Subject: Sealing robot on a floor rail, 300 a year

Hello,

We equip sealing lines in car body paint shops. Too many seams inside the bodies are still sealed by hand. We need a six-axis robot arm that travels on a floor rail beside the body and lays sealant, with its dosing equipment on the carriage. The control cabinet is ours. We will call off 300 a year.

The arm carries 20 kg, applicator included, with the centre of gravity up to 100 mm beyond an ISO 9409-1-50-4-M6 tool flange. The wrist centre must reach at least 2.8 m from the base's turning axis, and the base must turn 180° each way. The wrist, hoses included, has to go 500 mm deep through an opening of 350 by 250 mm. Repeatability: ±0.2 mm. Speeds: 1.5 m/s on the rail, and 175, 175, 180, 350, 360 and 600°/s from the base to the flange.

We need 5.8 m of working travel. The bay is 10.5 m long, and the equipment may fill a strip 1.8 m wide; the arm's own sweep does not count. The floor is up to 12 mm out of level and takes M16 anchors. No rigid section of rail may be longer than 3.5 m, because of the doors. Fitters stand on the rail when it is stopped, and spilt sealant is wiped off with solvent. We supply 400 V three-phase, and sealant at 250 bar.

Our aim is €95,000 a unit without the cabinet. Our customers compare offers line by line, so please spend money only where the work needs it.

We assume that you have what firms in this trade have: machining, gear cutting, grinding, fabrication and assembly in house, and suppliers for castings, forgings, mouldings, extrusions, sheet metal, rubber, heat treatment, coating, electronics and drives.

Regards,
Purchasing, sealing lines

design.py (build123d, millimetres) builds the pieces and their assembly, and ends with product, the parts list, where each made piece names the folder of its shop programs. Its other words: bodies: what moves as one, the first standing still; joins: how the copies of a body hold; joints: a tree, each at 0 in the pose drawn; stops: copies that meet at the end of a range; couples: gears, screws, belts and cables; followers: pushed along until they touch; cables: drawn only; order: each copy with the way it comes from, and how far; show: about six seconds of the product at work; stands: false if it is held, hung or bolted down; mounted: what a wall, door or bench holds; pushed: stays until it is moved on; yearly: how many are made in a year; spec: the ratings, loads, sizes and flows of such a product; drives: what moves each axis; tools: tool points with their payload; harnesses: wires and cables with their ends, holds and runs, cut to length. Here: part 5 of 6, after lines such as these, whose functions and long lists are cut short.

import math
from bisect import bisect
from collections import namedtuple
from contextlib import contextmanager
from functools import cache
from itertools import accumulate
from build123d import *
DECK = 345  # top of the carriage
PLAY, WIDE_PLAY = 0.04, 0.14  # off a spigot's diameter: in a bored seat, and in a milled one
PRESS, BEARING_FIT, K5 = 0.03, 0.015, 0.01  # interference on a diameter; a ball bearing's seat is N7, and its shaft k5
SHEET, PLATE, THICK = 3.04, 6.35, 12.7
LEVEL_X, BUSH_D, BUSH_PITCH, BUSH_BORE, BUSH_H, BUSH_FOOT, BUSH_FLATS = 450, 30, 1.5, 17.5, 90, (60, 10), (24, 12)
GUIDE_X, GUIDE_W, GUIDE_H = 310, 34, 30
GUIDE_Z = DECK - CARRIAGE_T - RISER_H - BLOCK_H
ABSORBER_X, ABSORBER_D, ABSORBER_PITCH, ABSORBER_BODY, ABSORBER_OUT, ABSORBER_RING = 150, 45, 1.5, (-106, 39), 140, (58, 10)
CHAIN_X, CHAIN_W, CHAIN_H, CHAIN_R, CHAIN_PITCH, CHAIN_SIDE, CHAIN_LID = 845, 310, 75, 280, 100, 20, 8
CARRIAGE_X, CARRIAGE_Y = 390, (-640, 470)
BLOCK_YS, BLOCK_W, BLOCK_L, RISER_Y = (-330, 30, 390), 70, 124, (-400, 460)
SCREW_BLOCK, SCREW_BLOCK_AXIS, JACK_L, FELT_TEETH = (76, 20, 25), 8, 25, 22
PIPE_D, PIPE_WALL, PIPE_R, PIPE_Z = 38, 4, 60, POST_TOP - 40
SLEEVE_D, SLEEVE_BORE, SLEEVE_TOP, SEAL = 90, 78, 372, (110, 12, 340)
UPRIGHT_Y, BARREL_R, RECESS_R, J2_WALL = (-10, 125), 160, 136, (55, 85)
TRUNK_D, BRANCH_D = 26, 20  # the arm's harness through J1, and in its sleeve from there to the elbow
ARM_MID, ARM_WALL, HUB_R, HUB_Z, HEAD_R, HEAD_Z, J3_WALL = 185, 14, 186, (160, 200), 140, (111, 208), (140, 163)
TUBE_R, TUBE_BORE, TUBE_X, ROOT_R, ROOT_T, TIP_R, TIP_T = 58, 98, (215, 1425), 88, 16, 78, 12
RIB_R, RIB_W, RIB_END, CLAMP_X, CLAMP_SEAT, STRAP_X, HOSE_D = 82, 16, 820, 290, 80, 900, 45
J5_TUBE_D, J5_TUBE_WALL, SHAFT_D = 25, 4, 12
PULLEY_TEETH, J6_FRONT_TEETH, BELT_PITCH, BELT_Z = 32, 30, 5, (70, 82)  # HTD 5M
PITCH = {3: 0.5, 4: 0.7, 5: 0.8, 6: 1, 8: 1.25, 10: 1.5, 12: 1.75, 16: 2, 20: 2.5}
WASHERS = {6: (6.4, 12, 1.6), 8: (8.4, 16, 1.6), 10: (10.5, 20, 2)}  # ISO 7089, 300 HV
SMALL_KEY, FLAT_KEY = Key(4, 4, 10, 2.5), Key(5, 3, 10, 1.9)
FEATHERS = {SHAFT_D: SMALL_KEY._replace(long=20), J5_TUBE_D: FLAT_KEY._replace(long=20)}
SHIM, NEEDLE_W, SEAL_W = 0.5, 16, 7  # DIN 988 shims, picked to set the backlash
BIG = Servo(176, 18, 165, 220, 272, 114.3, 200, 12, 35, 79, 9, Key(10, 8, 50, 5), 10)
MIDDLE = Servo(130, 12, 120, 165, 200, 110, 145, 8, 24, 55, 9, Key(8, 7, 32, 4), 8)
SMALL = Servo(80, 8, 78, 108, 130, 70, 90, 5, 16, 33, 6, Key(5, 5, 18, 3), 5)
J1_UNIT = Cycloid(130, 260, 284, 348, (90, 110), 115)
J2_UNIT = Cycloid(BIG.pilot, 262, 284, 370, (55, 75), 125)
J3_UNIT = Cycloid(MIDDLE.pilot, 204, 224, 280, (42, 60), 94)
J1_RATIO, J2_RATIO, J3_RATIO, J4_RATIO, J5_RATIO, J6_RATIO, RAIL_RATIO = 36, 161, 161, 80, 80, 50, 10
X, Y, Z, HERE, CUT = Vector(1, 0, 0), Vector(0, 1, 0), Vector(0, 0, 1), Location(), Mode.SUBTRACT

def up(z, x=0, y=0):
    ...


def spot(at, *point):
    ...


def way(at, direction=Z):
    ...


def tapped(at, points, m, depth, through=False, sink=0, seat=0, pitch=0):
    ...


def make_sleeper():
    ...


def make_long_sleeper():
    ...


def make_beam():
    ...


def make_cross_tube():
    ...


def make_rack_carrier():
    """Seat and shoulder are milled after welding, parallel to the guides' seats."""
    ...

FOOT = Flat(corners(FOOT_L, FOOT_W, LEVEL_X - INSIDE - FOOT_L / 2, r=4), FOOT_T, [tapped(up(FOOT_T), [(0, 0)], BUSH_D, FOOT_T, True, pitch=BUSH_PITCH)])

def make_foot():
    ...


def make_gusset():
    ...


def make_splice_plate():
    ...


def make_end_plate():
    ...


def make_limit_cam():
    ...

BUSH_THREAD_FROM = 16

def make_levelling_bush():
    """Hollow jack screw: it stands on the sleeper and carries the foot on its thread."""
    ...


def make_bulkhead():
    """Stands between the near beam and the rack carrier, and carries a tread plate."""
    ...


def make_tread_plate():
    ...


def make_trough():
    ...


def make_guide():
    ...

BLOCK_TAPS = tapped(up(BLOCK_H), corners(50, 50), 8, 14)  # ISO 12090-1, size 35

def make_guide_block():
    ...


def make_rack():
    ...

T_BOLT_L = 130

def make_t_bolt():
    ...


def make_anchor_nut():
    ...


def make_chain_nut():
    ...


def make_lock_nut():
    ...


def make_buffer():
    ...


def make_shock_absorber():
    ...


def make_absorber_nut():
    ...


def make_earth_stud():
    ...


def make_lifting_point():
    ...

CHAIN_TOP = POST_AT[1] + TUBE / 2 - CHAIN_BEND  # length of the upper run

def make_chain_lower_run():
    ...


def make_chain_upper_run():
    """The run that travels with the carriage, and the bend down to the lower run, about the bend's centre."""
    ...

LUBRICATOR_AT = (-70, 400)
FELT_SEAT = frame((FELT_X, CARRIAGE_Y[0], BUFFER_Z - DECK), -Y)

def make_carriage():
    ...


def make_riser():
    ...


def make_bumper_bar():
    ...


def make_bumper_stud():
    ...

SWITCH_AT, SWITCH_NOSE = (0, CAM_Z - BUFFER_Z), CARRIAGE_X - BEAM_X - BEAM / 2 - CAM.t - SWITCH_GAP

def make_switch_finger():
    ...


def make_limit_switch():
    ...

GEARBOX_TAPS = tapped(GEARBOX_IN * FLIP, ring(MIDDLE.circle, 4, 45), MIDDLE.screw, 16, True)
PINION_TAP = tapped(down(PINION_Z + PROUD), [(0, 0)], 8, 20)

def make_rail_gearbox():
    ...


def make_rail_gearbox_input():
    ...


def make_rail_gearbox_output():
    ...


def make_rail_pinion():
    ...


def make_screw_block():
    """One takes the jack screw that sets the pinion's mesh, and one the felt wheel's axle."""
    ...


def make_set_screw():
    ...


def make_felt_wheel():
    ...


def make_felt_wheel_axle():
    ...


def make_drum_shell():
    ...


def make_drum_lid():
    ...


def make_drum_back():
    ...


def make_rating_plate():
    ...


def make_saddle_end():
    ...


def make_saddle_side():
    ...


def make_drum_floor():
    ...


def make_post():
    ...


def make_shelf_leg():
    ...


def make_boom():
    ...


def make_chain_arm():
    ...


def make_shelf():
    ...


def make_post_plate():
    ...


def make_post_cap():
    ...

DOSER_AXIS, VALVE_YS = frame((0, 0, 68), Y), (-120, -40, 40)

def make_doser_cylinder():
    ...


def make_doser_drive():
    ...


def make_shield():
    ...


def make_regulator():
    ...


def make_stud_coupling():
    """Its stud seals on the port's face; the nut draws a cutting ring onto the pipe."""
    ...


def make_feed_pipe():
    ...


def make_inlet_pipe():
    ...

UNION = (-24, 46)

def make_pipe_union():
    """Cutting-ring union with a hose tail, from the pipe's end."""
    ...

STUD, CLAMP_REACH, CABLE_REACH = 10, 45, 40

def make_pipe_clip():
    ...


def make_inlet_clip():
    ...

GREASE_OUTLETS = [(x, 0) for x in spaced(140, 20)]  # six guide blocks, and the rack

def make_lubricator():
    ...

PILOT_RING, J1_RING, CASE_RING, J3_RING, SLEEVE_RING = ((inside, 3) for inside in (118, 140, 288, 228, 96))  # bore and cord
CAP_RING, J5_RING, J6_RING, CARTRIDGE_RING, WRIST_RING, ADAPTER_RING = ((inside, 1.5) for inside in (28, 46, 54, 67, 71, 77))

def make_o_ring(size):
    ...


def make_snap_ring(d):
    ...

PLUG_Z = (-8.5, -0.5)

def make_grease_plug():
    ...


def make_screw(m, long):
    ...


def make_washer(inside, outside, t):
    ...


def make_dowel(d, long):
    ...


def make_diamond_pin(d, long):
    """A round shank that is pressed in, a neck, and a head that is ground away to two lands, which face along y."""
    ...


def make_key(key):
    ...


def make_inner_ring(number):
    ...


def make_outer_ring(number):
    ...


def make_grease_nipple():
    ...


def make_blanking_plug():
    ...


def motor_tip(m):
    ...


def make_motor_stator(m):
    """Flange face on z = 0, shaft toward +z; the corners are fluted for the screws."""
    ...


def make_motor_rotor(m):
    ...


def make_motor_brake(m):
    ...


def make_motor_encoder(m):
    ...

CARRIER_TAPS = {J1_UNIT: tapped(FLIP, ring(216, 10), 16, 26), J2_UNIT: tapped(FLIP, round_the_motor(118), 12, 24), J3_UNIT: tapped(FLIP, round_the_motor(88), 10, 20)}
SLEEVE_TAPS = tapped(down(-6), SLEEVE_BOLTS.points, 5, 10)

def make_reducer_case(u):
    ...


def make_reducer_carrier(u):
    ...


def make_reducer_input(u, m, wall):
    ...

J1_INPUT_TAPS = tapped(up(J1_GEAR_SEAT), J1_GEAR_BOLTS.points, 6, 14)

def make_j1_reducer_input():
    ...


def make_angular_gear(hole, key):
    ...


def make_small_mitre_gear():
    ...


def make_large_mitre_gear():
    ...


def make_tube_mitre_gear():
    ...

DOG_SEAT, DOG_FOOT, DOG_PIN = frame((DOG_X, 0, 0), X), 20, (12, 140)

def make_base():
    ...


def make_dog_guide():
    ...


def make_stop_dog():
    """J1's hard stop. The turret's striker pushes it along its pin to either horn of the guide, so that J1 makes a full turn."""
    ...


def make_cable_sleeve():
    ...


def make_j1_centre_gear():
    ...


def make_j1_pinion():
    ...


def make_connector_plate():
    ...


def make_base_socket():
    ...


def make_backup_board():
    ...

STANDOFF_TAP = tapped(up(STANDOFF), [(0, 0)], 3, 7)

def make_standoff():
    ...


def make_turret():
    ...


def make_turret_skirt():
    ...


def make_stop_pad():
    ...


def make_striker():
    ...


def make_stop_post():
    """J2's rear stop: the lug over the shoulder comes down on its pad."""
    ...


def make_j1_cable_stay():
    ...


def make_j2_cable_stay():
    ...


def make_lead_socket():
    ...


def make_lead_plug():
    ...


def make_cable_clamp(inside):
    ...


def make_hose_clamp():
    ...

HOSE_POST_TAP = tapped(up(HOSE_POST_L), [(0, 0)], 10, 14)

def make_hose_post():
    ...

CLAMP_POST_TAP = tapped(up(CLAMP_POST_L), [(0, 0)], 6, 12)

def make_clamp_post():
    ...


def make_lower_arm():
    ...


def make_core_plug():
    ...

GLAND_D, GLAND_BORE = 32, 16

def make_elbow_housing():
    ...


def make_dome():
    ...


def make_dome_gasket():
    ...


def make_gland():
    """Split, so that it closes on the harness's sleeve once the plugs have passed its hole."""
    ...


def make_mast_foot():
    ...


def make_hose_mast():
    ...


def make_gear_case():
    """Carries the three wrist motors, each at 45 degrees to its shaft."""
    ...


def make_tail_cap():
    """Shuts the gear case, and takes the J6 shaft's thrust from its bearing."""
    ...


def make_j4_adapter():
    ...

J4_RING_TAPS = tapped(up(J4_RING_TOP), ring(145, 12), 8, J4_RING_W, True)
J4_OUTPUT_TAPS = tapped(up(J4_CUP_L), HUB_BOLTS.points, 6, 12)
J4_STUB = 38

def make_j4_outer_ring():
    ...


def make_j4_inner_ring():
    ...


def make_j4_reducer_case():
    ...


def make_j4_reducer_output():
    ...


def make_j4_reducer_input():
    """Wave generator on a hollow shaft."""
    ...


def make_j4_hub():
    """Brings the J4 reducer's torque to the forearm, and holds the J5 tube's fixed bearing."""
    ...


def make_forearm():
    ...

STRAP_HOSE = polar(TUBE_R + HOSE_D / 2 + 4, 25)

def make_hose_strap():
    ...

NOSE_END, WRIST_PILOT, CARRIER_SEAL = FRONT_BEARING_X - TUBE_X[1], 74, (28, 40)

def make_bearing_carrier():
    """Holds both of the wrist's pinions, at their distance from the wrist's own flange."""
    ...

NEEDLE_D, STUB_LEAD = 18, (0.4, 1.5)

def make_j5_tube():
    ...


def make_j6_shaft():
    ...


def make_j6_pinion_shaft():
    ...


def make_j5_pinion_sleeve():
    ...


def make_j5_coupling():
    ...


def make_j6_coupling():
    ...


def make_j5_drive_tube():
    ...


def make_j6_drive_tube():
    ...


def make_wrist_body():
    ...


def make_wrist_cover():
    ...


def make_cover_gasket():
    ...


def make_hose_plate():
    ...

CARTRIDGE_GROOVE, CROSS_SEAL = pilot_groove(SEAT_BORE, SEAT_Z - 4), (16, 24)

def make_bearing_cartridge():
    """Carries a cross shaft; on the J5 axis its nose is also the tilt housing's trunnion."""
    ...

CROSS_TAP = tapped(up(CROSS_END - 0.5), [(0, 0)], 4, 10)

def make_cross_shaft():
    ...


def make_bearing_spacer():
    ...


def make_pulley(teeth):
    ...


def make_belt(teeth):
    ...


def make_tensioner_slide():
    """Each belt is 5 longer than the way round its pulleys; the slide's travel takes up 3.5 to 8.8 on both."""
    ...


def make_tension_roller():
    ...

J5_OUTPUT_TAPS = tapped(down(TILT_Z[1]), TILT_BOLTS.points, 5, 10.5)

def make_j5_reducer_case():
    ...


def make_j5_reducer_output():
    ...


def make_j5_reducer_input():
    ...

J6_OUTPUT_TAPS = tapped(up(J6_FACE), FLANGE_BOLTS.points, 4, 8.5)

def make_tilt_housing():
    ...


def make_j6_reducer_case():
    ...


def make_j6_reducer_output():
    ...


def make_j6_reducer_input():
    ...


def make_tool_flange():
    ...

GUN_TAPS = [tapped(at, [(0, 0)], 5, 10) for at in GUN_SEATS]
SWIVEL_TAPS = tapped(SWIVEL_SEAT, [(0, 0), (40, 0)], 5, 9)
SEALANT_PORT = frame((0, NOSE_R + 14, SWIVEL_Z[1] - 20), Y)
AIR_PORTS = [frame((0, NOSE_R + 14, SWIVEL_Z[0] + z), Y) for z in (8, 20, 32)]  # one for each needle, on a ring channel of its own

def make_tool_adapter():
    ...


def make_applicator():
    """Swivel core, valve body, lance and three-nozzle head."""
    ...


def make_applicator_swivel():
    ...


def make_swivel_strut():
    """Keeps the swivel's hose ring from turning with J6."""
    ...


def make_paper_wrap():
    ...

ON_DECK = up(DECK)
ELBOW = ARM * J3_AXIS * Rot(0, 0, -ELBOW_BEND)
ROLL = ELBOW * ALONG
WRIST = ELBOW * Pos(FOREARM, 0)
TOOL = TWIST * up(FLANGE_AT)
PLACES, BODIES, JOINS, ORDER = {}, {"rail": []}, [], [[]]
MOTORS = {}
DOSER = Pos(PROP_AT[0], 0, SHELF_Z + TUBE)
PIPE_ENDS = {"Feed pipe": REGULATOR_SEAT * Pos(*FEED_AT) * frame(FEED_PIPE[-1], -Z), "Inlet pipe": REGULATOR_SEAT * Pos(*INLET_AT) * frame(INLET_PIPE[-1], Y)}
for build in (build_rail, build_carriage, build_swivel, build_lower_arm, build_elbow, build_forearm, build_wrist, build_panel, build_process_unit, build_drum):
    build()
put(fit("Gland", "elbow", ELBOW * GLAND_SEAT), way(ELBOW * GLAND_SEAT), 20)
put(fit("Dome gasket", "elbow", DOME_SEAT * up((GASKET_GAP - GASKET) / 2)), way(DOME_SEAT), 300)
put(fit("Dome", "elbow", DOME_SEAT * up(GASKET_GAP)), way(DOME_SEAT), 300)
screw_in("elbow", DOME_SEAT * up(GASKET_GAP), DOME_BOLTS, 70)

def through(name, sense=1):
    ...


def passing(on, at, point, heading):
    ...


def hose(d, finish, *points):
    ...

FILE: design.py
def grease_line(outlet, side, y, end=None):
    """From the distributor over the carriage's edge to a guide block, or to another end."""
    x, far = LUBRICATOR_AT[0] + outlet[0], CARRIAGE_Y[1]
    start = [((x, LUBRICATOR_AT[1], 150), Z), ((x, LUBRICATOR_AT[1] + side * 85, 120), -Z)]
    if side < 0:
        middle = [((-250, 290 + y / 10, 8), -X), *[((-320, y + 130, 8), (-0.3, -1, 0))] * (y < 200), ((-CARRIAGE_X - 15, y, -20), -Z)]
    else:
        # over the deck and down beside it, clear of the tread plates and the absorbers
        middle = [((x + 100, far - 15, 15), X), ((CARRIAGE_X - 20, far - 15, 15), X), ((CARRIAGE_X + 25, far - 15, -20), -Z),
                  *[((CARRIAGE_X + 30, BLOCK_YS[-1] + 20, -85), -Y)] * (y < 200), ((CARRIAGE_X + 30, y + 20, -85), -Y)]
    end = end or [((side * (GUIDE_X + BLOCK_W / 2), y, GUIDE_Z + 40 - DECK), X * -side)]
    return hose(4, "#d9d8c8 plastic", *(passing("carriage", ON_DECK, *p) for p in (*start, *middle, *end)))


FELT_INLET = spot(FELT_SEAT, 0, SCREW_BLOCK[1] / 2, SCREW_BLOCK_AXIS)

# The sealant comes through the chain to the regulator and the doser, and from there in a conduit, with an air line for each of the three needles, to the applicator.
# Its loop from the doser to the lower arm is 1770 long, enough for the arm to reach out along the rail
# Its loop from the mast to the forearm is 875 long, enough to wind round the collar at either end of J4.
HOSES = [
    hose(PIPE_D, "black rubber", passing("carriage", PLACES["Chain upper run"][0], (80, CHAIN_TOP, CHAIN_R), Y), passing("carriage", ON_DECK, (925, -20, 180), -Z),
         passing("carriage", PIPE_ENDS["Inlet pipe"], (0, 0, UNION[1]), -Z)),
    hose(8, "blue plastic", passing("carriage", PLACES["Chain upper run"][0], (-110, CHAIN_TOP, CHAIN_R), Y), passing("carriage", DOSER, (0, -150, -110), -X),
         passing("carriage", DOSER, (-85, VALVE_YS[0], 20), Z), passing("carriage", DOSER, (-78, VALVE_YS[0], 146), Z)),
    *(hose(4, "blue plastic", passing("carriage", DOSER, (-78, y + 14, 146), -Z), passing("carriage", DOSER, (-84, 170, 100 + y / 10), Y),
           passing("carriage", DOSER, (-20, 270, 75), (1, 1, 0))) for y in VALVE_YS),
    hose(PIPE_D, "black rubber", passing("carriage", PIPE_ENDS["Feed pipe"], (0, 0, UNION[1]), Z), passing("carriage", DOSER, (64, 110, 68), -X)),
    hose(HOSE_D - 1, "black rubber", passing("carriage", DOSER, (0, 200, 68), Y), passing("carriage", ON_DECK, (420, 800, 600), (-1, 0, 0.3)),
         passing("carriage", ON_DECK, (40, 400, 850), (-0.6, -0.8, 0.6)), through("arm low"), through("arm high"),
         passing("elbow", ELBOW, (-215, 130, 100), (0.2, 1, -0.1)), through("mast"), passing("elbow", ELBOW, (215, 450, -250), (0.2, -1, -0.2)),
         passing("forearm", ELBOW, (180, 155, -55), (0.7, -0.5, 1)), through("root"),
         passing("forearm", ROLL, (*STRAP_HOSE, STRAP_X), Z), passing("forearm", ELBOW, (TUBE_X[1], 30, 112), X), through("wrist", -1)),
    *(hose(d, "black rubber", through("wrist", -1), passing("forearm", WRIST, (60, 20, z), X), passing("tilt", TOOL * port, (0, 0, 0), -Z))
      for d, z, port in zip((4, 4, 4, 16), (118, 124, 130, 150), (*AIR_PORTS, SEALANT_PORT))),
    *(grease_line(outlet, side, y) for outlet, (side, y) in zip(GREASE_OUTLETS, ((side, y) for side in (-1, 1) for y in BLOCK_YS))),
    grease_line(GREASE_OUTLETS[-1], 1, CARRIAGE_Y[0], [(FELT_INLET + (50, -4, 35), -X), (FELT_INLET, -Z)])]

# ================================================================ bill of materials and joints
YELLOW, PALE, GREY, BLACK, PLASTIC, ZINC, BRIGHT = "#f7c600 paint", "#d9d8c8 paint", "#77786c paint", "black paint", "black plastic", "zinc steel", "steel"
# The foundry solution treats and ages the A356 castings to T6
STEEL, STRONG_STEEL, CAST_ALLOY, BAR_ALLOY = "mild steel S235", "structural steel S355", "aluminium A356", "aluminium 6061-T6"
BIG_MOTOR = "AC servo motor 400 V 7.5 kW at 3000 rpm, 24 N m at 20 A, 5000 rpm at most, with shaft seal, 24 V brake and absolute encoder"
MIDDLE_MOTOR = "AC servo motor 400 V 3.3 kW at 3000 rpm, 10.5 N m at 9 A, 5000 rpm at most, with shaft seal, 24 V brake and absolute encoder"
SMALL_MOTOR = "AC servo motor 400 V 750 W at 3000 rpm, 2.4 N m at 2 A, 5000 rpm at most, with shaft seal, 24 V brake and absolute encoder"
J1_REDUCER = f"hollow cycloidal reducer {J1_RATIO}:1, 1960 N m, with main bearings and seal"
J2_REDUCER = f"cycloidal reducer {J2_RATIO}:1, 4400 N m, closed and greased, with main bearings and seal"
J3_REDUCER = f"cycloidal reducer {J3_RATIO}:1, 1570 N m, closed and greased, with main bearings and seal"
J4_REDUCER = f"hollow strain wave reducer size 32, {J4_RATIO}:1, 153 N m, 395 N m peak, 4800 rpm, closed and greased, with input seal"
J4_BEARING = "sealed crossed roller bearing 130 x 205 x 25.4 with mounting holes, 240 kN static, 9000 N m in tilt"
J5_REDUCER = f"strain wave reducer size 20, {J5_RATIO}:1, with crossed roller bearing and seals"
J6_REDUCER = f"strain wave reducer size 17, {J6_RATIO}:1, with crossed roller bearing and seals"
DIAMOND_PIN = "hardened and ground diamond locating pin {} x {}, shank s6, lands f7"
RAIL_GEARBOX = f"low-backlash hypoid gearbox {RAIL_RATIO}:1"
RACK_SET = "hardened rack and pinion set, pitch 10, 30 teeth"
FELT_UNIT = "felt lubricating pinion on a hollow axle, pitch 10, 22 teeth"
GUIDEWAY = "linear roller guide, size 35, rails with ground butt ends"
CHAIN = "enclosed energy chain 310 x 75, radius 280, with separators, cambered to span 4.2 m unsupported with 5 kg/m"
APPLICATOR = "three-nozzle sealant applicator with swivel"
DOSER_UNIT = "electric piston doser 400 V 750 W with 24 V valves and pressure sensor"


def made(name, material, finish, **more):
    return {"folder": name.lower().replace(" ", "_"), "material": material, "finish": finish, **more}


def bought(name, finish, grams, threads=(), **more):
    return {"bought": name, "finish": finish, "grams": grams, **({"threads": threads} if threads else {}), **more}


def male(d, z0, z1, pitch=0):
    return [{"male": True, "d": d, "pitch": pitch or PITCH[d], "from": [0, 0, z1], "to": [0, 0, z0]}]


def female(*sets):
    return [{"male": False, "d": h.d, "pitch": h.pitch, "from": spot(h.at, *p), "to": spot(h.at, *p, -h.depth)} for h in sets for p in h.points]


def hinge(name, on, moves, at, *span):
    return {"name": name, "type": "hinge", "on": on, "moves": moves, "at": at.position, "axis": way(at), **({"range": span} if span else {})}


def spindle(name, on, at):
    return hinge(name, on, name, at)


def couple(follows, drive, ratio, *between, **more):
    return {"follows": follows, "drive": drive, "ratio": ratio, "between": between, **more}


def drive(axis, rated, peak, speed, **more):
    return {"joint": axis, "by": MOTORS[axis][2][:2], "rated": rated, "peak": peak, "speed": speed, "brake": True, **more}


if __name__ == "__main__":
    assembly = Compound(children=[
        *[at * make_sleeper() for at in PLACES["Sleeper"]],  # Sleeper
        *[at * make_long_sleeper() for at in PLACES["Long sleeper"]],  # Long sleeper
        *[at * make_t_bolt() for at in PLACES["T-bolt"]],  # T-bolt
        *[at * make_beam() for at in PLACES["Beam"]],  # Beam
        *[at * make_cross_tube() for at in PLACES["Cross tube"]],  # Cross tube
        *[at * make_foot() for at in PLACES["Foot"]],  # Foot
        *[at * make_gusset() for at in PLACES["Gusset"]],  # Gusset
        *[at * make_rack_carrier() for at in PLACES["Rack carrier"]],  # Rack carrier
        *[at * make_bulkhead() for at in PLACES["Bulkhead"]],  # Bulkhead
        *[at * make_splice_plate() for at in PLACES["Splice plate"]],  # Splice plate
        *[at * make_dowel(10, 20) for at in PLACES["Dowel 10x20"]],  # Dowel 10x20
        *[at * make_end_plate() for at in PLACES["End plate"]],  # End plate
        *[at * make_levelling_bush() for at in PLACES["Levelling bush"]],  # Levelling bush
        *[at * make_lock_nut() for at in PLACES["Lock nut"]],  # Lock nut
        *[at * make_anchor_nut() for at in PLACES["Anchor nut"]],  # Anchor nut
        *[at * make_shock_absorber() for at in PLACES["Shock absorber"]],  # Shock absorber
        *[at * make_absorber_nut() for at in PLACES["Absorber nut"]],  # Absorber nut
        *[at * make_buffer() for at in PLACES["Buffer"]],  # Buffer
        *[at * make_lifting_point() for at in PLACES["Lifting point"]],  # Lifting point
        *[at * make_limit_cam() for at in PLACES["Limit cam"]],  # Limit cam
        *[at * make_guide() for at in PLACES["Guide"]],  # Guide
        *[at * make_rack() for at in PLACES["Rack"]],  # Rack
        *[at * make_dowel(8, 35) for at in PLACES["Dowel 8x35"]],  # Dowel 8x35
        *[at * make_tread_plate() for at in PLACES["Tread plate"]],  # Tread plate
        *[at * make_trough() for at in PLACES["Trough"]],  # Trough
        *[at * make_chain_lower_run() for at in PLACES["Chain lower run"]],  # Chain lower run
        *[at * make_chain_upper_run() for at in PLACES["Chain upper run"]],  # Chain upper run
        *[at * make_chain_nut() for at in PLACES["Chain nut"]],  # Chain nut
        *[at * make_guide_block() for at in PLACES["Guide block"]],  # Guide block
        *[at * make_riser() for at in PLACES["Riser"]],  # Riser
        *[at * make_carriage() for at in PLACES["Carriage"]],  # Carriage
        *[at * make_bumper_stud() for at in PLACES["Bumper stud"]],  # Bumper stud
        *[at * make_bumper_bar() for at in PLACES["Bumper bar"]],  # Bumper bar
        *[at * make_switch_finger() for at in PLACES["Switch finger"]],  # Switch finger
        *[at * make_limit_switch() for at in PLACES["Limit switch"]],  # Limit switch
        *[at * make_rail_gearbox() for at in PLACES["Rail gearbox"]],  # Rail gearbox
        *[at * make_rail_gearbox_output() for at in PLACES["Rail gearbox output"]],  # Rail gearbox output
        *[at * make_rail_gearbox_input() for at in PLACES["Rail gearbox input"]],  # Rail gearbox input
        *[at * make_rail_pinion() for at in PLACES["Rail pinion"]],  # Rail pinion
        *[at * make_washer(8.4, 42, 3) for at in PLACES["End washer M8"]],  # End washer M8
        *[at * make_screw_block() for at in PLACES["Screw block"]],  # Screw block
        *[at * make_set_screw() for at in PLACES["Set screw"]],  # Set screw
        *[at * make_felt_wheel_axle() for at in PLACES["Felt wheel axle"]],  # Felt wheel axle
        *[at * make_felt_wheel() for at in PLACES["Felt wheel"]],  # Felt wheel
        *[at * make_motor_stator(MIDDLE) for at in PLACES["Motor 130 stator"]],  # Motor 130 stator
        *[at * make_motor_rotor(MIDDLE) for at in PLACES["Motor 130 rotor"]],  # Motor 130 rotor
        *[at * make_motor_brake(MIDDLE) for at in PLACES["Motor 130 brake"]],  # Motor 130 brake
        *[at * make_motor_encoder(MIDDLE) for at in PLACES["Motor 130 encoder"]],  # Motor 130 encoder
        *[at * make_lubricator() for at in PLACES["Lubricator"]],  # Lubricator
        *[at * make_earth_stud() for at in PLACES["Earth stud"]],  # Earth stud
        *[at * make_dowel(12, 30) for at in PLACES["Dowel 12x30"]],  # Dowel 12x30
        *[at * make_diamond_pin(12, 30) for at in PLACES["Diamond pin 12x30"]],  # Diamond pin 12x30
        *[at * make_reducer_case(J1_UNIT) for at in PLACES["J1 reducer case"]],  # J1 reducer case
        *[at * make_reducer_carrier(J1_UNIT) for at in PLACES["J1 reducer carrier"]],  # J1 reducer carrier
        *[at * make_j1_reducer_input() for at in PLACES["J1 reducer input"]],  # J1 reducer input
        *[at * make_j1_centre_gear() for at in PLACES["J1 centre gear"]],  # J1 centre gear
        *[at * make_o_ring(CASE_RING) for at in PLACES["O-ring 288x3"]],  # O-ring 288x3
        *[at * make_turret() for at in PLACES["Turret"]],  # Turret
        *[at * make_washer(SLEEVE_D, *SEAL[:2]) for at in PLACES["Sleeve seal"]],  # Sleeve seal
        *[at * make_striker() for at in PLACES["Striker"]],  # Striker
        *[at * make_o_ring(SLEEVE_RING) for at in PLACES["O-ring 96x3"]],  # O-ring 96x3
        *[at * make_cable_sleeve() for at in PLACES["Cable sleeve"]],  # Cable sleeve
        *[at * make_o_ring(J1_RING) for at in PLACES["O-ring 140x3"]],  # O-ring 140x3
        *[at * make_base() for at in PLACES["Base"]],  # Base
        *[at * make_dog_guide() for at in PLACES["Dog guide"]],  # Dog guide
        *[at * make_stop_dog() for at in PLACES["Stop dog"]],  # Stop dog
        *[at * make_diamond_pin(10, 24) for at in PLACES["Diamond pin 10x24"]],  # Diamond pin 10x24
        *[at * make_dowel(*DOG_PIN) for at in PLACES["Dowel 12x140"]],  # Dowel 12x140
        *[at * make_clamp_post() for at in PLACES["Clamp post"]],  # Clamp post
        *[at * make_cable_clamp(TRUNK_D) for at in PLACES["Cable clamp 26"]],  # Cable clamp 26
        *[at * make_motor_stator(BIG) for at in PLACES["Motor 176 stator"]],  # Motor 176 stator
        *[at * make_motor_rotor(BIG) for at in PLACES["Motor 176 rotor"]],  # Motor 176 rotor
        *[at * make_motor_brake(BIG) for at in PLACES["Motor 176 brake"]],  # Motor 176 brake
        *[at * make_motor_encoder(BIG) for at in PLACES["Motor 176 encoder"]],  # Motor 176 encoder
        *[at * make_o_ring(PILOT_RING) for at in PLACES["O-ring 118x3"]],  # O-ring 118x3
        *[at * make_j1_pinion() for at in PLACES["J1 pinion"]],  # J1 pinion
        *[at * make_washer(10.5, 46, 3) for at in PLACES["End washer M10"]],  # End washer M10
        *[at * make_turret_skirt() for at in PLACES["Turret skirt"]],  # Turret skirt
        *[at * make_grease_nipple() for at in PLACES["Grease nipple"]],  # Grease nipple
        *[at * make_blanking_plug() for at in PLACES["Blanking plug"]],  # Blanking plug
        *[at * make_stop_pad() for at in PLACES["Stop pad"]],  # Stop pad
        *[at * make_stop_post() for at in PLACES["Stop post"]],  # Stop post
        *[at * make_j1_cable_stay() for at in PLACES["J1 cable stay"]],  # J1 cable stay
        *[at * make_reducer_case(J2_UNIT) for at in PLACES["J2 reducer case"]],  # J2 reducer case
        *[at * make_reducer_carrier(J2_UNIT) for at in PLACES["J2 reducer carrier"]],  # J2 reducer carrier
        *[at * make_reducer_input(J2_UNIT, BIG, J2_WALL[1] - J2_WALL[0]) for at in PLACES["J2 reducer input"]],  # J2 reducer input
        *[at * make_lower_arm() for at in PLACES["Lower arm"]],  # Lower arm
        *[at * make_core_plug() for at in PLACES["Core plug"]],  # Core plug
        *[at * make_j2_cable_stay() for at in PLACES["J2 cable stay"]],  # J2 cable stay
        *[at * make_cable_clamp(BRANCH_D) for at in PLACES["Cable clamp 20"]],  # Cable clamp 20
        *[at * make_hose_clamp() for at in PLACES["Hose clamp"]],  # Hose clamp
        *[at * make_hose_post() for at in PLACES["Hose post"]],  # Hose post
        *[at * make_elbow_housing() for at in PLACES["Elbow housing"]],  # Elbow housing
        *[at * make_j4_adapter() for at in PLACES["J4 adapter"]],  # J4 adapter
        *[at * make_gear_case() for at in PLACES["Gear case"]],  # Gear case
        *[at * make_grease_plug() for at in PLACES["Grease plug"]],  # Grease plug
        *[at * make_tail_cap() for at in PLACES["Tail cap"]],  # Tail cap
        *[at * make_j4_outer_ring() for at in PLACES["J4 outer ring"]],  # J4 outer ring
        *[at * make_j4_inner_ring() for at in PLACES["J4 inner ring"]],  # J4 inner ring
        *[at * make_j4_hub() for at in PLACES["J4 hub"]],  # J4 hub
        *[at * make_o_ring(CAP_RING) for at in PLACES["O-ring 28x1.5"]],  # O-ring 28x1.5
        *[at * make_o_ring(J5_RING) for at in PLACES["O-ring 46x1.5"]],  # O-ring 46x1.5
        *[at * make_o_ring(J6_RING) for at in PLACES["O-ring 54x1.5"]],  # O-ring 54x1.5
        *[at * make_o_ring(CARTRIDGE_RING) for at in PLACES["O-ring 67x1.5"]],  # O-ring 67x1.5
        *[at * make_o_ring(WRIST_RING) for at in PLACES["O-ring 71x1.5"]],  # O-ring 71x1.5
        *[at * make_o_ring(ADAPTER_RING) for at in PLACES["O-ring 77x1.5"]],  # O-ring 77x1.5
        *[at * make_snap_ring(12) for at in PLACES["Snap ring 12"]],  # Snap ring 12
        *[at * make_snap_ring(25) for at in PLACES["Snap ring 25"]],  # Snap ring 25
        *[at * make_snap_ring(38) for at in PLACES["Snap ring 38"]],  # Snap ring 38
        *[at * make_snap_ring(21) for at in PLACES["Snap ring 21"]],  # Snap ring 21
        *[at * make_snap_ring(47) for at in PLACES["Snap ring 47"]],  # Snap ring 47
        *[at * make_j6_shaft() for at in PLACES["J6 shaft"]],  # J6 shaft
        *[at * make_j5_tube() for at in PLACES["J5 tube"]],  # J5 tube
        *[at * make_washer(SHAFT_D + PLAY, NEEDLE_D + PRESS, NEEDLE_W) for at in PLACES["Needle bearing 12"]],  # Needle bearing 12
        *[at * make_key(FLAT_KEY) for at in PLACES["Key 5x3"]],  # Key 5x3
        *[at * make_key(FEATHERS[J5_TUBE_D]) for at in PLACES["Feather key 5x3"]],  # Feather key 5x3
        *[at * make_angular_gear(J5_TUBE_D, FLAT_KEY) for at in PLACES["J5 tube gear"]],  # J5 tube gear
        *[at * make_key(SMALL_KEY) for at in PLACES["Key 4x4"]],  # Key 4x4
        *[at * make_key(FEATHERS[SHAFT_D]) for at in PLACES["Feather key 4x4"]],  # Feather key 4x4
        *[at * make_angular_gear(SHAFT_D, SMALL_KEY) for at in PLACES["J6 shaft gear"]],  # J6 shaft gear
        *[at * make_outer_ring("6001") for at in PLACES["Bearing 6001 outer ring"]],  # Bearing 6001 outer ring
        *[at * make_inner_ring("6001") for at in PLACES["Bearing 6001 inner ring"]],  # Bearing 6001 inner ring
        *[at * make_j4_reducer_case() for at in PLACES["J4 reducer case"]],  # J4 reducer case
        *[at * make_j4_reducer_output() for at in PLACES["J4 reducer output"]],  # J4 reducer output
        *[at * make_j4_reducer_input() for at in PLACES["J4 reducer input"]],  # J4 reducer input
        *[at * make_outer_ring("6008") for at in PLACES["Bearing 6008 outer ring"]],  # Bearing 6008 outer ring
        *[at * make_inner_ring("6008") for at in PLACES["Bearing 6008 inner ring"]],  # Bearing 6008 inner ring
        *[at * make_washer(J5_TUBE_D + PLAY, 32 + PRESS, NEEDLE_W) for at in PLACES["Needle bearing 25"]],  # Needle bearing 25
        *[at * make_angular_gear(J4_STUB, FLAT_KEY) for at in PLACES["J4 input gear"]],  # J4 input gear
        *[at * make_motor_stator(SMALL) for at in PLACES["Motor 80 stator"]],  # Motor 80 stator
        *[at * make_motor_rotor(SMALL) for at in PLACES["Motor 80 rotor"]],  # Motor 80 rotor
        *[at * make_motor_brake(SMALL) for at in PLACES["Motor 80 brake"]],  # Motor 80 brake
        *[at * make_motor_encoder(SMALL) for at in PLACES["Motor 80 encoder"]],  # Motor 80 encoder
        *[at * make_angular_gear(SMALL.shaft, SMALL.key) for at in PLACES["Wrist motor gear"]],  # Wrist motor gear
        *[at * make_washer(5.3, 21, 1.5) for at in PLACES["End washer M5"]],  # End washer M5
        *[at * make_o_ring(J3_RING) for at in PLACES["O-ring 228x3"]],  # O-ring 228x3
        *[at * make_reducer_case(J3_UNIT) for at in PLACES["J3 reducer case"]],  # J3 reducer case
        *[at * make_reducer_carrier(J3_UNIT) for at in PLACES["J3 reducer carrier"]],  # J3 reducer carrier
        *[at * make_reducer_input(J3_UNIT, MIDDLE, J3_WALL[1] - J3_WALL[0]) for at in PLACES["J3 reducer input"]],  # J3 reducer input
        *[at * make_gland() for at in PLACES["Gland"]],  # Gland
        *[at * make_mast_foot() for at in PLACES["Mast foot"]],  # Mast foot
        *[at * make_hose_mast() for at in PLACES["Hose mast"]],  # Hose mast
        *[at * make_forearm() for at in PLACES["Forearm"]],  # Forearm
        *[at * make_j6_drive_tube() for at in PLACES["J6 drive tube"]],  # J6 drive tube
        *[at * make_j6_coupling() for at in PLACES["J6 coupling"]],  # J6 coupling
        *[at * make_j5_drive_tube() for at in PLACES["J5 drive tube"]],  # J5 drive tube
        *[at * make_j5_coupling() for at in PLACES["J5 coupling"]],  # J5 coupling
        *[at * make_j5_pinion_sleeve() for at in PLACES["J5 pinion sleeve"]],  # J5 pinion sleeve
        *[at * make_j6_pinion_shaft() for at in PLACES["J6 pinion shaft"]],  # J6 pinion shaft
        *[at * make_outer_ring("6005") for at in PLACES["Bearing 6005 outer ring"]],  # Bearing 6005 outer ring
        *[at * make_inner_ring("6005") for at in PLACES["Bearing 6005 inner ring"]],  # Bearing 6005 inner ring
        *[at * make_dowel(8, 16) for at in PLACES["Dowel 8x16"]],  # Dowel 8x16
        *[at * make_diamond_pin(8, 16) for at in PLACES["Diamond pin 8x16"]],  # Diamond pin 8x16
        *[at * make_bearing_carrier() for at in PLACES["Bearing carrier"]],  # Bearing carrier
        *[at * make_washer(*CARRIER_SEAL, SEAL_W) for at in PLACES["Carrier seal"]],  # Carrier seal
        *[at * make_outer_ring("6801") for at in PLACES["Bearing 6801 outer ring"]],  # Bearing 6801 outer ring
        *[at * make_inner_ring("6801") for at in PLACES["Bearing 6801 inner ring"]],  # Bearing 6801 inner ring
        *[at * make_washer(J5_TUBE_D + 0.1, 35, SHIM) for at in PLACES["Shim 25"]],  # Shim 25
        *[at * make_washer(SHAFT_D + 0.1, 18, SHIM) for at in PLACES["Shim 12"]],  # Shim 12
        *[at * make_tube_mitre_gear() for at in PLACES["Tube mitre gear"]],  # Tube mitre gear
        *[at * make_small_mitre_gear() for at in PLACES["Small mitre gear"]],  # Small mitre gear
        *[at * make_wrist_body() for at in PLACES["Wrist body"]],  # Wrist body
        *[at * make_tilt_housing() for at in PLACES["Tilt housing"]],  # Tilt housing
        *[at * make_j5_reducer_case() for at in PLACES["J5 reducer case"]],  # J5 reducer case
        *[at * make_j5_reducer_output() for at in PLACES["J5 reducer output"]],  # J5 reducer output
        *[at * make_j5_reducer_input() for at in PLACES["J5 reducer input"]],  # J5 reducer input
        *[at * make_pulley(PULLEY_TEETH) for at in PLACES["Pulley"]],  # Pulley
        *[at * make_pulley(J6_FRONT_TEETH) for at in PLACES["J6 front pulley"]],  # J6 front pulley
        *[at * make_washer(4.3, 17, 1.5) for at in PLACES["End washer M4"]],  # End washer M4
        *[at * make_bearing_cartridge() for at in PLACES["Bearing cartridge"]],  # Bearing cartridge
        *[at * make_washer(*CROSS_SEAL, SEAL_W) for at in PLACES["Cross shaft seal"]],  # Cross shaft seal
        *[at * make_bearing_spacer() for at in PLACES["Bearing spacer"]],  # Bearing spacer
        *[at * make_cross_shaft() for at in PLACES["Cross shaft"]],  # Cross shaft
        *[at * make_large_mitre_gear() for at in PLACES["Large mitre gear"]],  # Large mitre gear
        *[at * make_outer_ring("6808") for at in PLACES["Bearing 6808 outer ring"]],  # Bearing 6808 outer ring
        *[at * make_inner_ring("6808") for at in PLACES["Bearing 6808 inner ring"]],  # Bearing 6808 inner ring
        *[at * make_tensioner_slide() for at in PLACES["Tensioner slide"]],  # Tensioner slide
        *[at * make_tension_roller() for at in PLACES["Tension roller"]],  # Tension roller
        *[at * make_belt(PULLEY_TEETH) for at in PLACES["Belt"]],  # Belt
        *[at * make_belt(J6_FRONT_TEETH) for at in PLACES["J6 belt"]],  # J6 belt
        *[at * make_cover_gasket() for at in PLACES["Cover gasket"]],  # Cover gasket
        *[at * make_wrist_cover() for at in PLACES["Wrist cover"]],  # Wrist cover
        *[at * make_j6_reducer_case() for at in PLACES["J6 reducer case"]],  # J6 reducer case
        *[at * make_j6_reducer_output() for at in PLACES["J6 reducer output"]],  # J6 reducer output
        *[at * make_j6_reducer_input() for at in PLACES["J6 reducer input"]],  # J6 reducer input
        *[at * make_tool_flange() for at in PLACES["Tool flange"]],  # Tool flange
        *[at * make_diamond_pin(6, 12) for at in PLACES["Diamond pin 6x12"]],  # Diamond pin 6x12
        *[at * make_diamond_pin(5, 10) for at in PLACES["Diamond pin 5x10"]],  # Diamond pin 5x10
        *[at * make_tool_adapter() for at in PLACES["Tool adapter"]],  # Tool adapter
        *[at * make_applicator() for at in PLACES["Applicator"]],  # Applicator
        *[at * make_applicator_swivel() for at in PLACES["Applicator swivel"]],  # Applicator swivel
        *[at * make_swivel_strut() for at in PLACES["Swivel strut"]],  # Swivel strut
        *[at * make_paper_wrap() for at in PLACES["Paper wrap"]],  # Paper wrap
        *[at * make_hose_plate() for at in PLACES["Hose plate"]],  # Hose plate
        *[at * make_hose_strap() for at in PLACES["Hose strap"]],  # Hose strap
        *[at * make_connector_plate() for at in PLACES["Connector plate"]],  # Connector plate
        *[at * make_base_socket() for at in PLACES["Base socket"]],  # Base socket
        *[at * make_standoff() for at in PLACES["Standoff"]],  # Standoff
        *[at * make_backup_board() for at in PLACES["Backup board"]],  # Backup board
        *[at * make_lead_socket() for at in PLACES["Lead socket"]],  # Lead socket
        *[at * make_lead_plug() for at in PLACES["Lead plug"]],  # Lead plug
        *[at * make_post_plate() for at in PLACES["Post plate"]],  # Post plate
        *[at * make_post() for at in PLACES["Post"]],  # Post
        *[at * make_chain_arm() for at in PLACES["Chain arm"]],  # Chain arm
        *[at * make_boom() for at in PLACES["Boom"]],  # Boom
        *[at * make_shelf() for at in PLACES["Shelf"]],  # Shelf
        *[at * make_shelf_leg() for at in PLACES["Shelf leg"]],  # Shelf leg
        *[at * make_post_cap() for at in PLACES["Post cap"]],  # Post cap
        *[at * make_cable_clamp(5) for at in PLACES["Cable clamp 5"]],  # Cable clamp 5
        *[at * make_doser_cylinder() for at in PLACES["Doser cylinder"]],  # Doser cylinder
        *[at * make_doser_drive() for at in PLACES["Doser drive"]],  # Doser drive
        *[at * make_shield() for at in PLACES["Shield"]],  # Shield
        *[at * make_regulator() for at in PLACES["Regulator"]],  # Regulator
        *[at * make_stud_coupling() for at in PLACES["Stud coupling"]],  # Stud coupling
        *[at * make_pipe_clip() for at in PLACES["Pipe clip"]],  # Pipe clip
        *[at * make_inlet_clip() for at in PLACES["Inlet clip"]],  # Inlet clip
        *[at * make_feed_pipe() for at in PLACES["Feed pipe"]],  # Feed pipe
        *[at * make_inlet_pipe() for at in PLACES["Inlet pipe"]],  # Inlet pipe
        *[at * make_pipe_union() for at in PLACES["Pipe union"]],  # Pipe union
        *[at * make_drum_floor() for at in PLACES["Drum floor"]],  # Drum floor
        *[at * make_saddle_end() for at in PLACES["Saddle end"]],  # Saddle end
        *[at * make_saddle_side() for at in PLACES["Saddle side"]],  # Saddle side
        *[at * make_drum_shell() for at in PLACES["Drum shell"]],  # Drum shell
        *[at * make_drum_lid() for at in PLACES["Drum lid"]],  # Drum lid
        *[at * make_drum_back() for at in PLACES["Drum back"]],  # Drum back
        *[at * make_rating_plate() for at in PLACES["Rating plate"]],  # Rating plate
        *[at * make_dome_gasket() for at in PLACES["Dome gasket"]],  # Dome gasket
        *[at * make_dome() for at in PLACES["Dome"]],  # Dome
        *[at * make_washer(*WASHERS[6]) for at in PLACES["Washer M6"]],  # Washer M6
        *[at * make_washer(*WASHERS[8]) for at in PLACES["Washer M8"]],  # Washer M8
        *[at * make_washer(*WASHERS[10]) for at in PLACES["Washer M10"]],  # Washer M10
        *[at * make_screw(3, 6) for at in PLACES["Screw M3x6"]],  # Screw M3x6
        *[at * make_screw(4, 10) for at in PLACES["Screw M4x10"]],  # Screw M4x10
        *[at * make_screw(4, 12) for at in PLACES["Screw M4x12"]],  # Screw M4x12
        *[at * make_screw(4, 16) for at in PLACES["Screw M4x16"]],  # Screw M4x16
        *[at * make_screw(4, 25) for at in PLACES["Screw M4x25"]],  # Screw M4x25
        *[at * make_screw(5, 10) for at in PLACES["Screw M5x10"]],  # Screw M5x10
        *[at * make_screw(5, 12) for at in PLACES["Screw M5x12"]],  # Screw M5x12
        *[at * make_screw(5, 16) for at in PLACES["Screw M5x16"]],  # Screw M5x16
        *[at * make_screw(5, 25) for at in PLACES["Screw M5x25"]],  # Screw M5x25
        *[at * make_screw(6, 12) for at in PLACES["Screw M6x12"]],  # Screw M6x12
        *[at * make_screw(6, 16) for at in PLACES["Screw M6x16"]],  # Screw M6x16
        *[at * make_screw(6, 20) for at in PLACES["Screw M6x20"]],  # Screw M6x20
        *[at * make_screw(6, 25) for at in PLACES["Screw M6x25"]],  # Screw M6x25
        *[at * make_screw(6, 35) for at in PLACES["Screw M6x35"]],  # Screw M6x35
        *[at * make_screw(6, 45) for at in PLACES["Screw M6x45"]],  # Screw M6x45
        *[at * make_screw(6, 70) for at in PLACES["Screw M6x70"]],  # Screw M6x70
        *[at * make_screw(8, 16) for at in PLACES["Screw M8x16"]],  # Screw M8x16
        *[at * make_screw(8, 20) for at in PLACES["Screw M8x20"]],  # Screw M8x20
        *[at * make_screw(8, 25) for at in PLACES["Screw M8x25"]],  # Screw M8x25
        *[at * make_screw(8, 30) for at in PLACES["Screw M8x30"]],  # Screw M8x30
        *[at * make_screw(8, 40) for at in PLACES["Screw M8x40"]],  # Screw M8x40
        *[at * make_screw(8, 85) for at in PLACES["Screw M8x85"]],  # Screw M8x85
        *[at * make_screw(10, 20) for at in PLACES["Screw M10x20"]],  # Screw M10x20
        *[at * make_screw(10, 30) for at in PLACES["Screw M10x30"]],  # Screw M10x30
        *[at * make_screw(10, 35) for at in PLACES["Screw M10x35"]],  # Screw M10x35
        *[at * make_screw(10, 40) for at in PLACES["Screw M10x40"]],  # Screw M10x40
        *[at * make_screw(12, 25) for at in PLACES["Screw M12x25"]],  # Screw M12x25
        *[at * make_screw(12, 35) for at in PLACES["Screw M12x35"]],  # Screw M12x35
        *[at * make_screw(12, 40) for at in PLACES["Screw M12x40"]],  # Screw M12x40
        *[at * make_screw(12, 50) for at in PLACES["Screw M12x50"]],  # Screw M12x50
        *[at * make_screw(16, 45) for at in PLACES["Screw M16x45"]],  # Screw M16x45
        *[at * make_screw(16, 60) for at in PLACES["Screw M16x60"]],  # Screw M16x60
    ])

product = {
    "name": "Long-reach six-axis sealing robot on a floor rail",
    "yearly": 300,
    "pieces": {
        "Sleeper": made("Sleeper", "aluminium 6063-T6", "#8a8d88 paint"),
        "Long sleeper": made("Long sleeper", "aluminium 6063-T6", "#8a8d88 paint"),
        "T-bolt": bought("DIN 787 T-slot bolt M16x130", ZINC, 260, male(16, 60, T_BOLT_L)),
        "Beam": made("Beam", STRONG_STEEL, PALE),
        "Cross tube": made("Cross tube", STEEL, PALE),
        "Foot": made("Foot", STEEL, PALE, threads=female(*FOOT.holes)),
        "Gusset": made("Gusset", STEEL, PALE),
        "Rack carrier": made("Rack carrier", STRONG_STEEL, PALE),
        "Bulkhead": made("Bulkhead", STEEL, PALE),
        "Splice plate": made("Splice plate", STEEL, PALE),
        "Dowel 10x20": {"bought": "ISO2338 10x20"},
        "End plate": made("End plate", STEEL, PALE),
        "Levelling bush": made("Levelling bush", "free-cutting steel 11SMnPb30", ZINC, threads=male(BUSH_D, BUSH_THREAD_FROM, BUSH_H, BUSH_PITCH)),
        "Lock nut": bought("ISO 8675 thin nut M30x1.5", ZINC, 110, female(tapped(up(15), [(0, 0)], BUSH_D, 15, pitch=BUSH_PITCH))),
        "Anchor nut": {"bought": "ISO4032 M16"},
        "Shock absorber": bought("hydraulic shock absorber M45x1.5, stroke 75, 1130 J", "blackened steel", 1600, male(ABSORBER_D, ABSORBER_BODY[0], 0, ABSORBER_PITCH)),
        "Absorber nut": bought("lock nut M45x1.5", "blackened steel", 80, female(tapped(up(ABSORBER_RING[1]), [(0, 0)], ABSORBER_D, ABSORBER_RING[1], pitch=ABSORBER_PITCH))),
        "Buffer": bought("polyurethane buffer 44 x 50 with M10 stud", "black rubber", 110, male(10, -12, 0)),
        "Lifting point": bought("swivel lifting point M10, 450 kg, with cap", "#f59a00 paint", 300, male(10, -12, 0)),
        "Limit cam": made("Limit cam", STEEL, ZINC),
        "Guide": bought(GUIDEWAY, BRIGHT, 10900),
        "Rack": bought(RACK_SET, BRIGHT, 13200),
        "Dowel 8x35": {"bought": "ISO2338 8x35"},
        "Tread plate": made("Tread plate", "aluminium 5052-H32", "aluminium"),
        "Trough": made("Trough", "galvanised steel DX51D", ZINC),
        "Chain lower run": bought(CHAIN, PLASTIC, 29000, material="PA6-GF30"),
        "Chain upper run": bought(CHAIN, PLASTIC, 8000, material="PA6-GF30"),
        "Chain nut": {"bought": "ISO4032 M6"},
        "Guide block": bought(GUIDEWAY, "blackened steel", 1500, female(BLOCK_TAPS)),
        "Riser": made("Riser", STEEL, "blackened steel"),
        "Carriage": made("Carriage", STEEL, ZINC),
        "Bumper stud": {"bought": "ROD M12x40"},
        "Bumper bar": made("Bumper bar", STEEL, PALE),
        "Switch finger": made("Switch finger", STEEL, ZINC),

        "Limit switch": bought("inductive safety proximity switch M12, 24 V, two outputs, 4 mm", BRIGHT, 30, male(12, -SWITCH_NOSE, PLATE, 1)),
        "Rail gearbox": bought(RAIL_GEARBOX, BLACK, 7000, female(GEARBOX_TAPS)),
        "Rail gearbox output": bought(RAIL_GEARBOX, BRIGHT, 2600, female(PINION_TAP)),
        "Rail gearbox input": bought(RAIL_GEARBOX, BRIGHT, 600),
        "Rail pinion": bought(RACK_SET, BRIGHT, 1450),
        "End washer M8": bought("shaft end washer 8.4 x 42 x 3", ZINC, 30),
        "Screw block": made("Screw block", STEEL, ZINC),
        "Set screw": {"bought": f"ISO4026 M8x{JACK_L}"},
        "Felt wheel axle": bought(FELT_UNIT, BRIGHT, 100, male(8, -STUD, 0)),
        "Felt wheel": bought(FELT_UNIT, "#b9b2a0 plastic", 40, material="felt"),
        "Motor 130 stator": bought(MIDDLE_MOTOR, BLACK, 6200),
        "Motor 130 rotor": bought(MIDDLE_MOTOR, BRIGHT, 2800, female(motor_tip(MIDDLE))),
        "Motor 130 brake": bought(MIDDLE_MOTOR, BLACK, 1700),
        "Motor 130 encoder": bought(MIDDLE_MOTOR, BLACK, 300),
        "Lubricator": bought("grease distributor with 125 ml cartridge", ZINC, 2500),
        "Earth stud": bought("earthing stud M8 to M6 with contact washer and nut", "brass", 18, male(8, -12, 0)),
        "Dowel 12x30": {"bought": "ISO2338 12x30"},
        "Diamond pin 12x30": bought(DIAMOND_PIN.format(12, 30), BRIGHT, 21),
        "J1 reducer case": bought(J1_REDUCER, YELLOW, 27000),
        "J1 reducer carrier": bought(J1_REDUCER, BRIGHT, 24000, female(CARRIER_TAPS[J1_UNIT], SLEEVE_TAPS)),
        "J1 reducer input": bought(J1_REDUCER, BRIGHT, 5000, female(J1_INPUT_TAPS)),
        "J1 centre gear": made("J1 centre gear", "alloy steel 42CrMo4", BRIGHT),
        "O-ring 288x3": {"bought": "ORING 288x3"},
        "Turret": made("Turret", "ductile iron", YELLOW),
        "Sleeve seal": bought("DIN 3760 shaft seal 90 x 110 x 12", "black rubber", 55, material="rubber NBR"),
        "Striker": made("Striker", "steel C45", "blackened steel"),
        "O-ring 96x3": {"bought": "ORING 96x3"},
        "Cable sleeve": made("Cable sleeve", "structural steel S355", BRIGHT),
        "O-ring 140x3": {"bought": "ORING 140x3"},
        "Base": made("Base", "ductile iron", YELLOW),
        "Dog guide": made("Dog guide", STRONG_STEEL, YELLOW),
        "Stop dog": made("Stop dog", "steel C45", "blackened steel"),
        "Diamond pin 10x24": bought(DIAMOND_PIN.format(10, 24), BRIGHT, 11.6),
        "Dowel 12x140": {"bought": "ISO2338 12x140"},
        "Clamp post": bought("steel hexagon standoff M6x50, male and female", ZINC, 55, male(6, -STUD, 0) + female(CLAMP_POST_TAP)),
        "Cable clamp 26": bought("hinged cable clamp 26 with M6 stud", PLASTIC, 45, male(6, -STUD, 0)),
        "Motor 176 stator": bought(BIG_MOTOR, BLACK, 13500),
        "Motor 176 rotor": bought(BIG_MOTOR, BRIGHT, 7500, female(motor_tip(BIG))),
        "Motor 176 brake": bought(BIG_MOTOR, BLACK, 3500),
        "Motor 176 encoder": bought(BIG_MOTOR, BLACK, 500),
        "O-ring 118x3": {"bought": "ORING 118x3"},
        "J1 pinion": made("J1 pinion", "alloy steel 42CrMo4", BRIGHT),
        "End washer M10": bought("shaft end washer 10.5 x 46 x 3", ZINC, 36),
        "Turret skirt": made("Turret skirt", STEEL, YELLOW),
        "Grease nipple": bought("DIN 71412 grease nipple M10x1", ZINC, 8, male(10, -8, 0, 1)),
        "Blanking plug": bought("screw plug M10 with collar", "blackened steel", 14, male(10, -STUD, 0)),
        "Stop pad": bought("polyurethane buffer 30 x 11 with M10 stud", "#f0e6b0 plastic", 25, male(10, -12, 0)),
        "Stop post": made("Stop post", STEEL, YELLOW),
        "J1 cable stay": made("J1 cable stay", STEEL, YELLOW),
        "J2 reducer case": bought(J2_REDUCER, YELLOW, 32000),
        "J2 reducer carrier": bought(J2_REDUCER, BRIGHT, 27000, female(CARRIER_TAPS[J2_UNIT])),
        "J2 reducer input": bought(J2_REDUCER, BRIGHT, 1400),
        "Lower arm": made("Lower arm", CAST_ALLOY, YELLOW),
        "Core plug": bought("DIN 443 core plug 60", YELLOW, 45),
        "J2 cable stay": made("J2 cable stay", STEEL, YELLOW),
        "Cable clamp 20": bought("hinged cable clamp 20 with M6 stud", PLASTIC, 45, male(6, -STUD, 0)),
        "Hose clamp": bought("hinged conduit clamp 45 with M10 stud", PLASTIC, 120, male(10, -STUD, 0)),
        "Hose post": bought("steel hexagon standoff M10x80, male and female", "blackened steel", 190, male(10, -14, 0) + female(HOSE_POST_TAP)),
        "Elbow housing": made("Elbow housing", CAST_ALLOY, YELLOW),
        "J4 adapter": made("J4 adapter", BAR_ALLOY, YELLOW),
        "Gear case": made("Gear case", CAST_ALLOY, "aluminium"),
        "Grease plug": bought("DIN 906 taper plug M10x1", ZINC, 4, male(10, *PLUG_Z, 1)),
        "Tail cap": made("Tail cap", BAR_ALLOY, "aluminium"),
        "J4 outer ring": bought(J4_BEARING, YELLOW, 1900),
        "J4 inner ring": bought(J4_BEARING, YELLOW, 1400, female(J4_RING_TAPS)),
        "J4 hub": made("J4 hub", "steel C45", YELLOW),
        "O-ring 28x1.5": {"bought": "ORING 28x1.5"},
        "O-ring 46x1.5": {"bought": "ORING 46x1.5"},
        "O-ring 54x1.5": {"bought": "ORING 54x1.5"},
        "O-ring 67x1.5": {"bought": "ORING 67x1.5"},
        "O-ring 71x1.5": {"bought": "ORING 71x1.5"},
        "O-ring 77x1.5": {"bought": "ORING 77x1.5"},
        "Snap ring 12": bought("flat wire snap ring for a shaft of 12", "blackened steel", 0.55),
        "Snap ring 25": bought("flat wire snap ring for a shaft of 25", "blackened steel", 2),
        "Snap ring 38": bought("flat wire snap ring for a shaft of 38", "blackened steel", 3),
        "Snap ring 21": bought("flat wire snap ring for a bore of 21", "blackened steel", 1),
        "Snap ring 47": bought("flat wire snap ring for a bore of 47", "blackened steel", 4),
        "J6 shaft": made("J6 shaft", "hardened shaft steel", BRIGHT),
        "J5 tube": made("J5 tube", "hardened shaft steel", BRIGHT),
        "Needle bearing 12": bought("sealed drawn cup needle bearing HK1216-2RS", BRIGHT, 12),
        "Key 5x3": bought("DIN 6885 key 5 x 3 x 10", BRIGHT, 1),
        "Feather key 5x3": bought("DIN 6885 key 5 x 3 x 20", BRIGHT, 2),
        "J5 tube gear": bought("hardened and ground angular mitre gear, 45 degree shafts, module 2.5, 24 teeth, bore 25", BRIGHT, 310),
        "Key 4x4": bought("DIN 6885 key 4 x 4 x 10", BRIGHT, 1),
        "Feather key 4x4": bought("DIN 6885 key 4 x 4 x 20", BRIGHT, 2),
        "J6 shaft gear": bought("hardened and ground angular mitre gear, 45 degree shafts, module 2.5, 24 teeth, bore 12", BRIGHT, 380),
        "Bearing 6001 outer ring": {"bought": "BEARING 6001"},
        "Bearing 6001 inner ring": {"bought": "BEARING 6001"},
        "J4 reducer case": bought(J4_REDUCER, BRIGHT, 1050),
        "J4 reducer output": bought(J4_REDUCER, BRIGHT, 700, female(J4_OUTPUT_TAPS)),
        "J4 reducer input": bought(J4_REDUCER, BRIGHT, 1250),
        "Bearing 6008 outer ring": bought("sealed ball bearing 6008", BRIGHT, 95),
        "Bearing 6008 inner ring": bought("sealed ball bearing 6008", BRIGHT, 95),
        "Needle bearing 25": bought("sealed drawn cup needle bearing HK2516-2RS", BRIGHT, 27),
        "J4 input gear": bought("hardened and ground angular mitre gear, 45 degree shafts, module 2.5, 24 teeth, bore 38", BRIGHT, 190),
        "Motor 80 stator": bought(SMALL_MOTOR, BLACK, 1700),
        "Motor 80 rotor": bought(SMALL_MOTOR, BRIGHT, 700, female(motor_tip(SMALL))),
        "Motor 80 brake": bought(SMALL_MOTOR, BLACK, 600),
        "Motor 80 encoder": bought(SMALL_MOTOR, BLACK, 100),
        "Wrist motor gear": bought("hardened and ground angular mitre gear, 45 degree shafts, module 2.5, 24 teeth, bore 16", BRIGHT, 360),
        "End washer M5": bought("shaft end washer 5.3 x 21 x 1.5", ZINC, 4),
        "O-ring 228x3": {"bought": "ORING 228x3"},
        "J3 reducer case": bought(J3_REDUCER, YELLOW, 10000),
        "J3 reducer carrier": bought(J3_REDUCER, BRIGHT, 14500, female(CARRIER_TAPS[J3_UNIT])),
        "J3 reducer input": bought(J3_REDUCER, BRIGHT, 700),
        "Gland": bought("split cable gland M32x1.5", PLASTIC, 45, male(GLAND_D, -10, 0, 1.5)),
        "Mast foot": made("Mast foot", STEEL, ZINC),
        "Hose mast": made("Hose mast", STEEL, ZINC),
        "Forearm": made("Forearm", CAST_ALLOY, YELLOW),
        "J6 drive tube": made("J6 drive tube", BAR_ALLOY, "aluminium"),
        "J6 coupling": made("J6 coupling", "steel C45", BRIGHT),
        "J5 drive tube": made("J5 drive tube", BAR_ALLOY, "aluminium"),
        "J5 coupling": made("J5 coupling", "steel C45", BRIGHT),
        "J5 pinion sleeve": made("J5 pinion sleeve", "steel C45", BRIGHT),
        "J6 pinion shaft": made("J6 pinion shaft", "hardened shaft steel", BRIGHT),
        "Bearing 6005 outer ring": {"bought": "BEARING 6005"},
        "Bearing 6005 inner ring": {"bought": "BEARING 6005"},
        "Dowel 8x16": {"bought": "ISO2338 8x16"},
        "Diamond pin 8x16": bought(DIAMOND_PIN.format(8, 16), BRIGHT, 5),
        "Bearing carrier": made("Bearing carrier", BAR_ALLOY, YELLOW),
        "Carrier seal": bought("DIN 3760 shaft seal 28 x 40 x 7", "black rubber", 10, material="rubber FKM"),
        "Bearing 6801 outer ring": {"bought": "BEARING 6801"},
        "Bearing 6801 inner ring": {"bought": "BEARING 6801"},
        "Shim 25": bought("DIN 988 shim washer 25 x 35 x 0.5", BRIGHT, 2),
        "Shim 12": bought("DIN 988 shim washer 12 x 18 x 0.5", BRIGHT, 0.55),
        "Tube mitre gear": bought("hardened and ground mitre gear, module 2, 28 teeth, bore 25", BRIGHT, 190),
        "Small mitre gear": bought("hardened and ground mitre gear, module 2, 18 teeth, bore 12", BRIGHT, 70),
        "Wrist body": made("Wrist body", CAST_ALLOY, YELLOW),
        "Tilt housing": made("Tilt housing", CAST_ALLOY, YELLOW),
        "J5 reducer case": bought(J5_REDUCER, YELLOW, 480),
        "J5 reducer output": bought(J5_REDUCER, BRIGHT, 350, female(J5_OUTPUT_TAPS)),
        "J5 reducer input": bought(J5_REDUCER, BRIGHT, 150, female(CROSS_TAP)),
        "Pulley": bought("timing pulley HTD 5M, 32 teeth, bore 12", "aluminium", 75),
        "J6 front pulley": bought("timing pulley HTD 5M, 30 teeth, bore 12", "aluminium", 66),
        "End washer M4": bought("shaft end washer 4.3 x 17 x 1.5", ZINC, 2),
        "Bearing cartridge": made("Bearing cartridge", BAR_ALLOY, "aluminium"),
        "Cross shaft seal": bought("DIN 3760 shaft seal 16 x 24 x 7", "black rubber", 4, material="rubber FKM"),
        "Bearing spacer": made("Bearing spacer", "steel C45", BRIGHT),
        "Cross shaft": made("Cross shaft", "steel C45", BRIGHT),
        "Large mitre gear": bought("hardened and ground mitre gear, module 2, 28 teeth, bore 12", BRIGHT, 140),
        "Bearing 6808 outer ring": bought("sealed ball bearing 6808", BRIGHT, 17),
        "Bearing 6808 inner ring": bought("sealed ball bearing 6808", BRIGHT, 17),
        "Tensioner slide": made("Tensioner slide", STEEL, ZINC),
        "Tension roller": bought("sealed idler roller 40 x 12.5 with M6 stud", BRIGHT, 75, male(6, -6, 0)),
        "Belt": bought("timing belt HTD 755-5M-12", "black rubber", 32, material="rubber CR"),
        "J6 belt": bought("timing belt HTD 750-5M-12", "black rubber", 32, material="rubber CR"),
        "Cover gasket": made("Cover gasket", "rubber", "black rubber"),
        "Wrist cover": made("Wrist cover", CAST_ALLOY, YELLOW),
        "J6 reducer case": bought(J6_REDUCER, YELLOW, 400),
        "J6 reducer output": bought(J6_REDUCER, BRIGHT, 250, female(J6_OUTPUT_TAPS)),
        "J6 reducer input": bought(J6_REDUCER, BRIGHT, 110),
        "Tool flange": made("Tool flange", "steel C45", "blackened steel"),
        "Diamond pin 6x12": bought(DIAMOND_PIN.format(6, 12), BRIGHT, 2.1),
        "Diamond pin 5x10": bought(DIAMOND_PIN.format(5, 10), BRIGHT, 1.2),
        "Tool adapter": made("Tool adapter", BAR_ALLOY, "aluminium"),
        "Applicator": bought(APPLICATOR, "stainless steel", 5200, female(*GUN_TAPS)),
        "Applicator swivel": bought(APPLICATOR, "aluminium", 800, female(SWIVEL_TAPS)),
        "Swivel strut": made("Swivel strut", STEEL, ZINC),
        "Paper wrap": bought("crepe packing paper, wound and taped", "#c9a06a paint", 90, material="card"),
        "Hose plate": made("Hose plate", STEEL, ZINC),
        "Hose strap": bought("rubber hose clip with strap and buckle, 116 and 45", "black rubber", 80, material="rubber"),
        "Connector plate": made("Connector plate", STEEL, ZINC),
        "Base socket": bought("heavy-duty panel socket, size 16 B, modular, 500 V: 8 crimp contacts of 40 A and 32 of 10 A", GREY, 230),
        "Standoff": bought("hexagon standoff M3x12, male and female", "brass", 3, male(3, -4, 0) + female(STANDOFF_TAP)),
        "Backup board": made("Backup board", "FR4", "green plastic"),
        "Lead socket": bought("hybrid flange socket M23, 12 pins, 630 V 28 A", BLACK, 90, male(28, 5, 16, 1)),
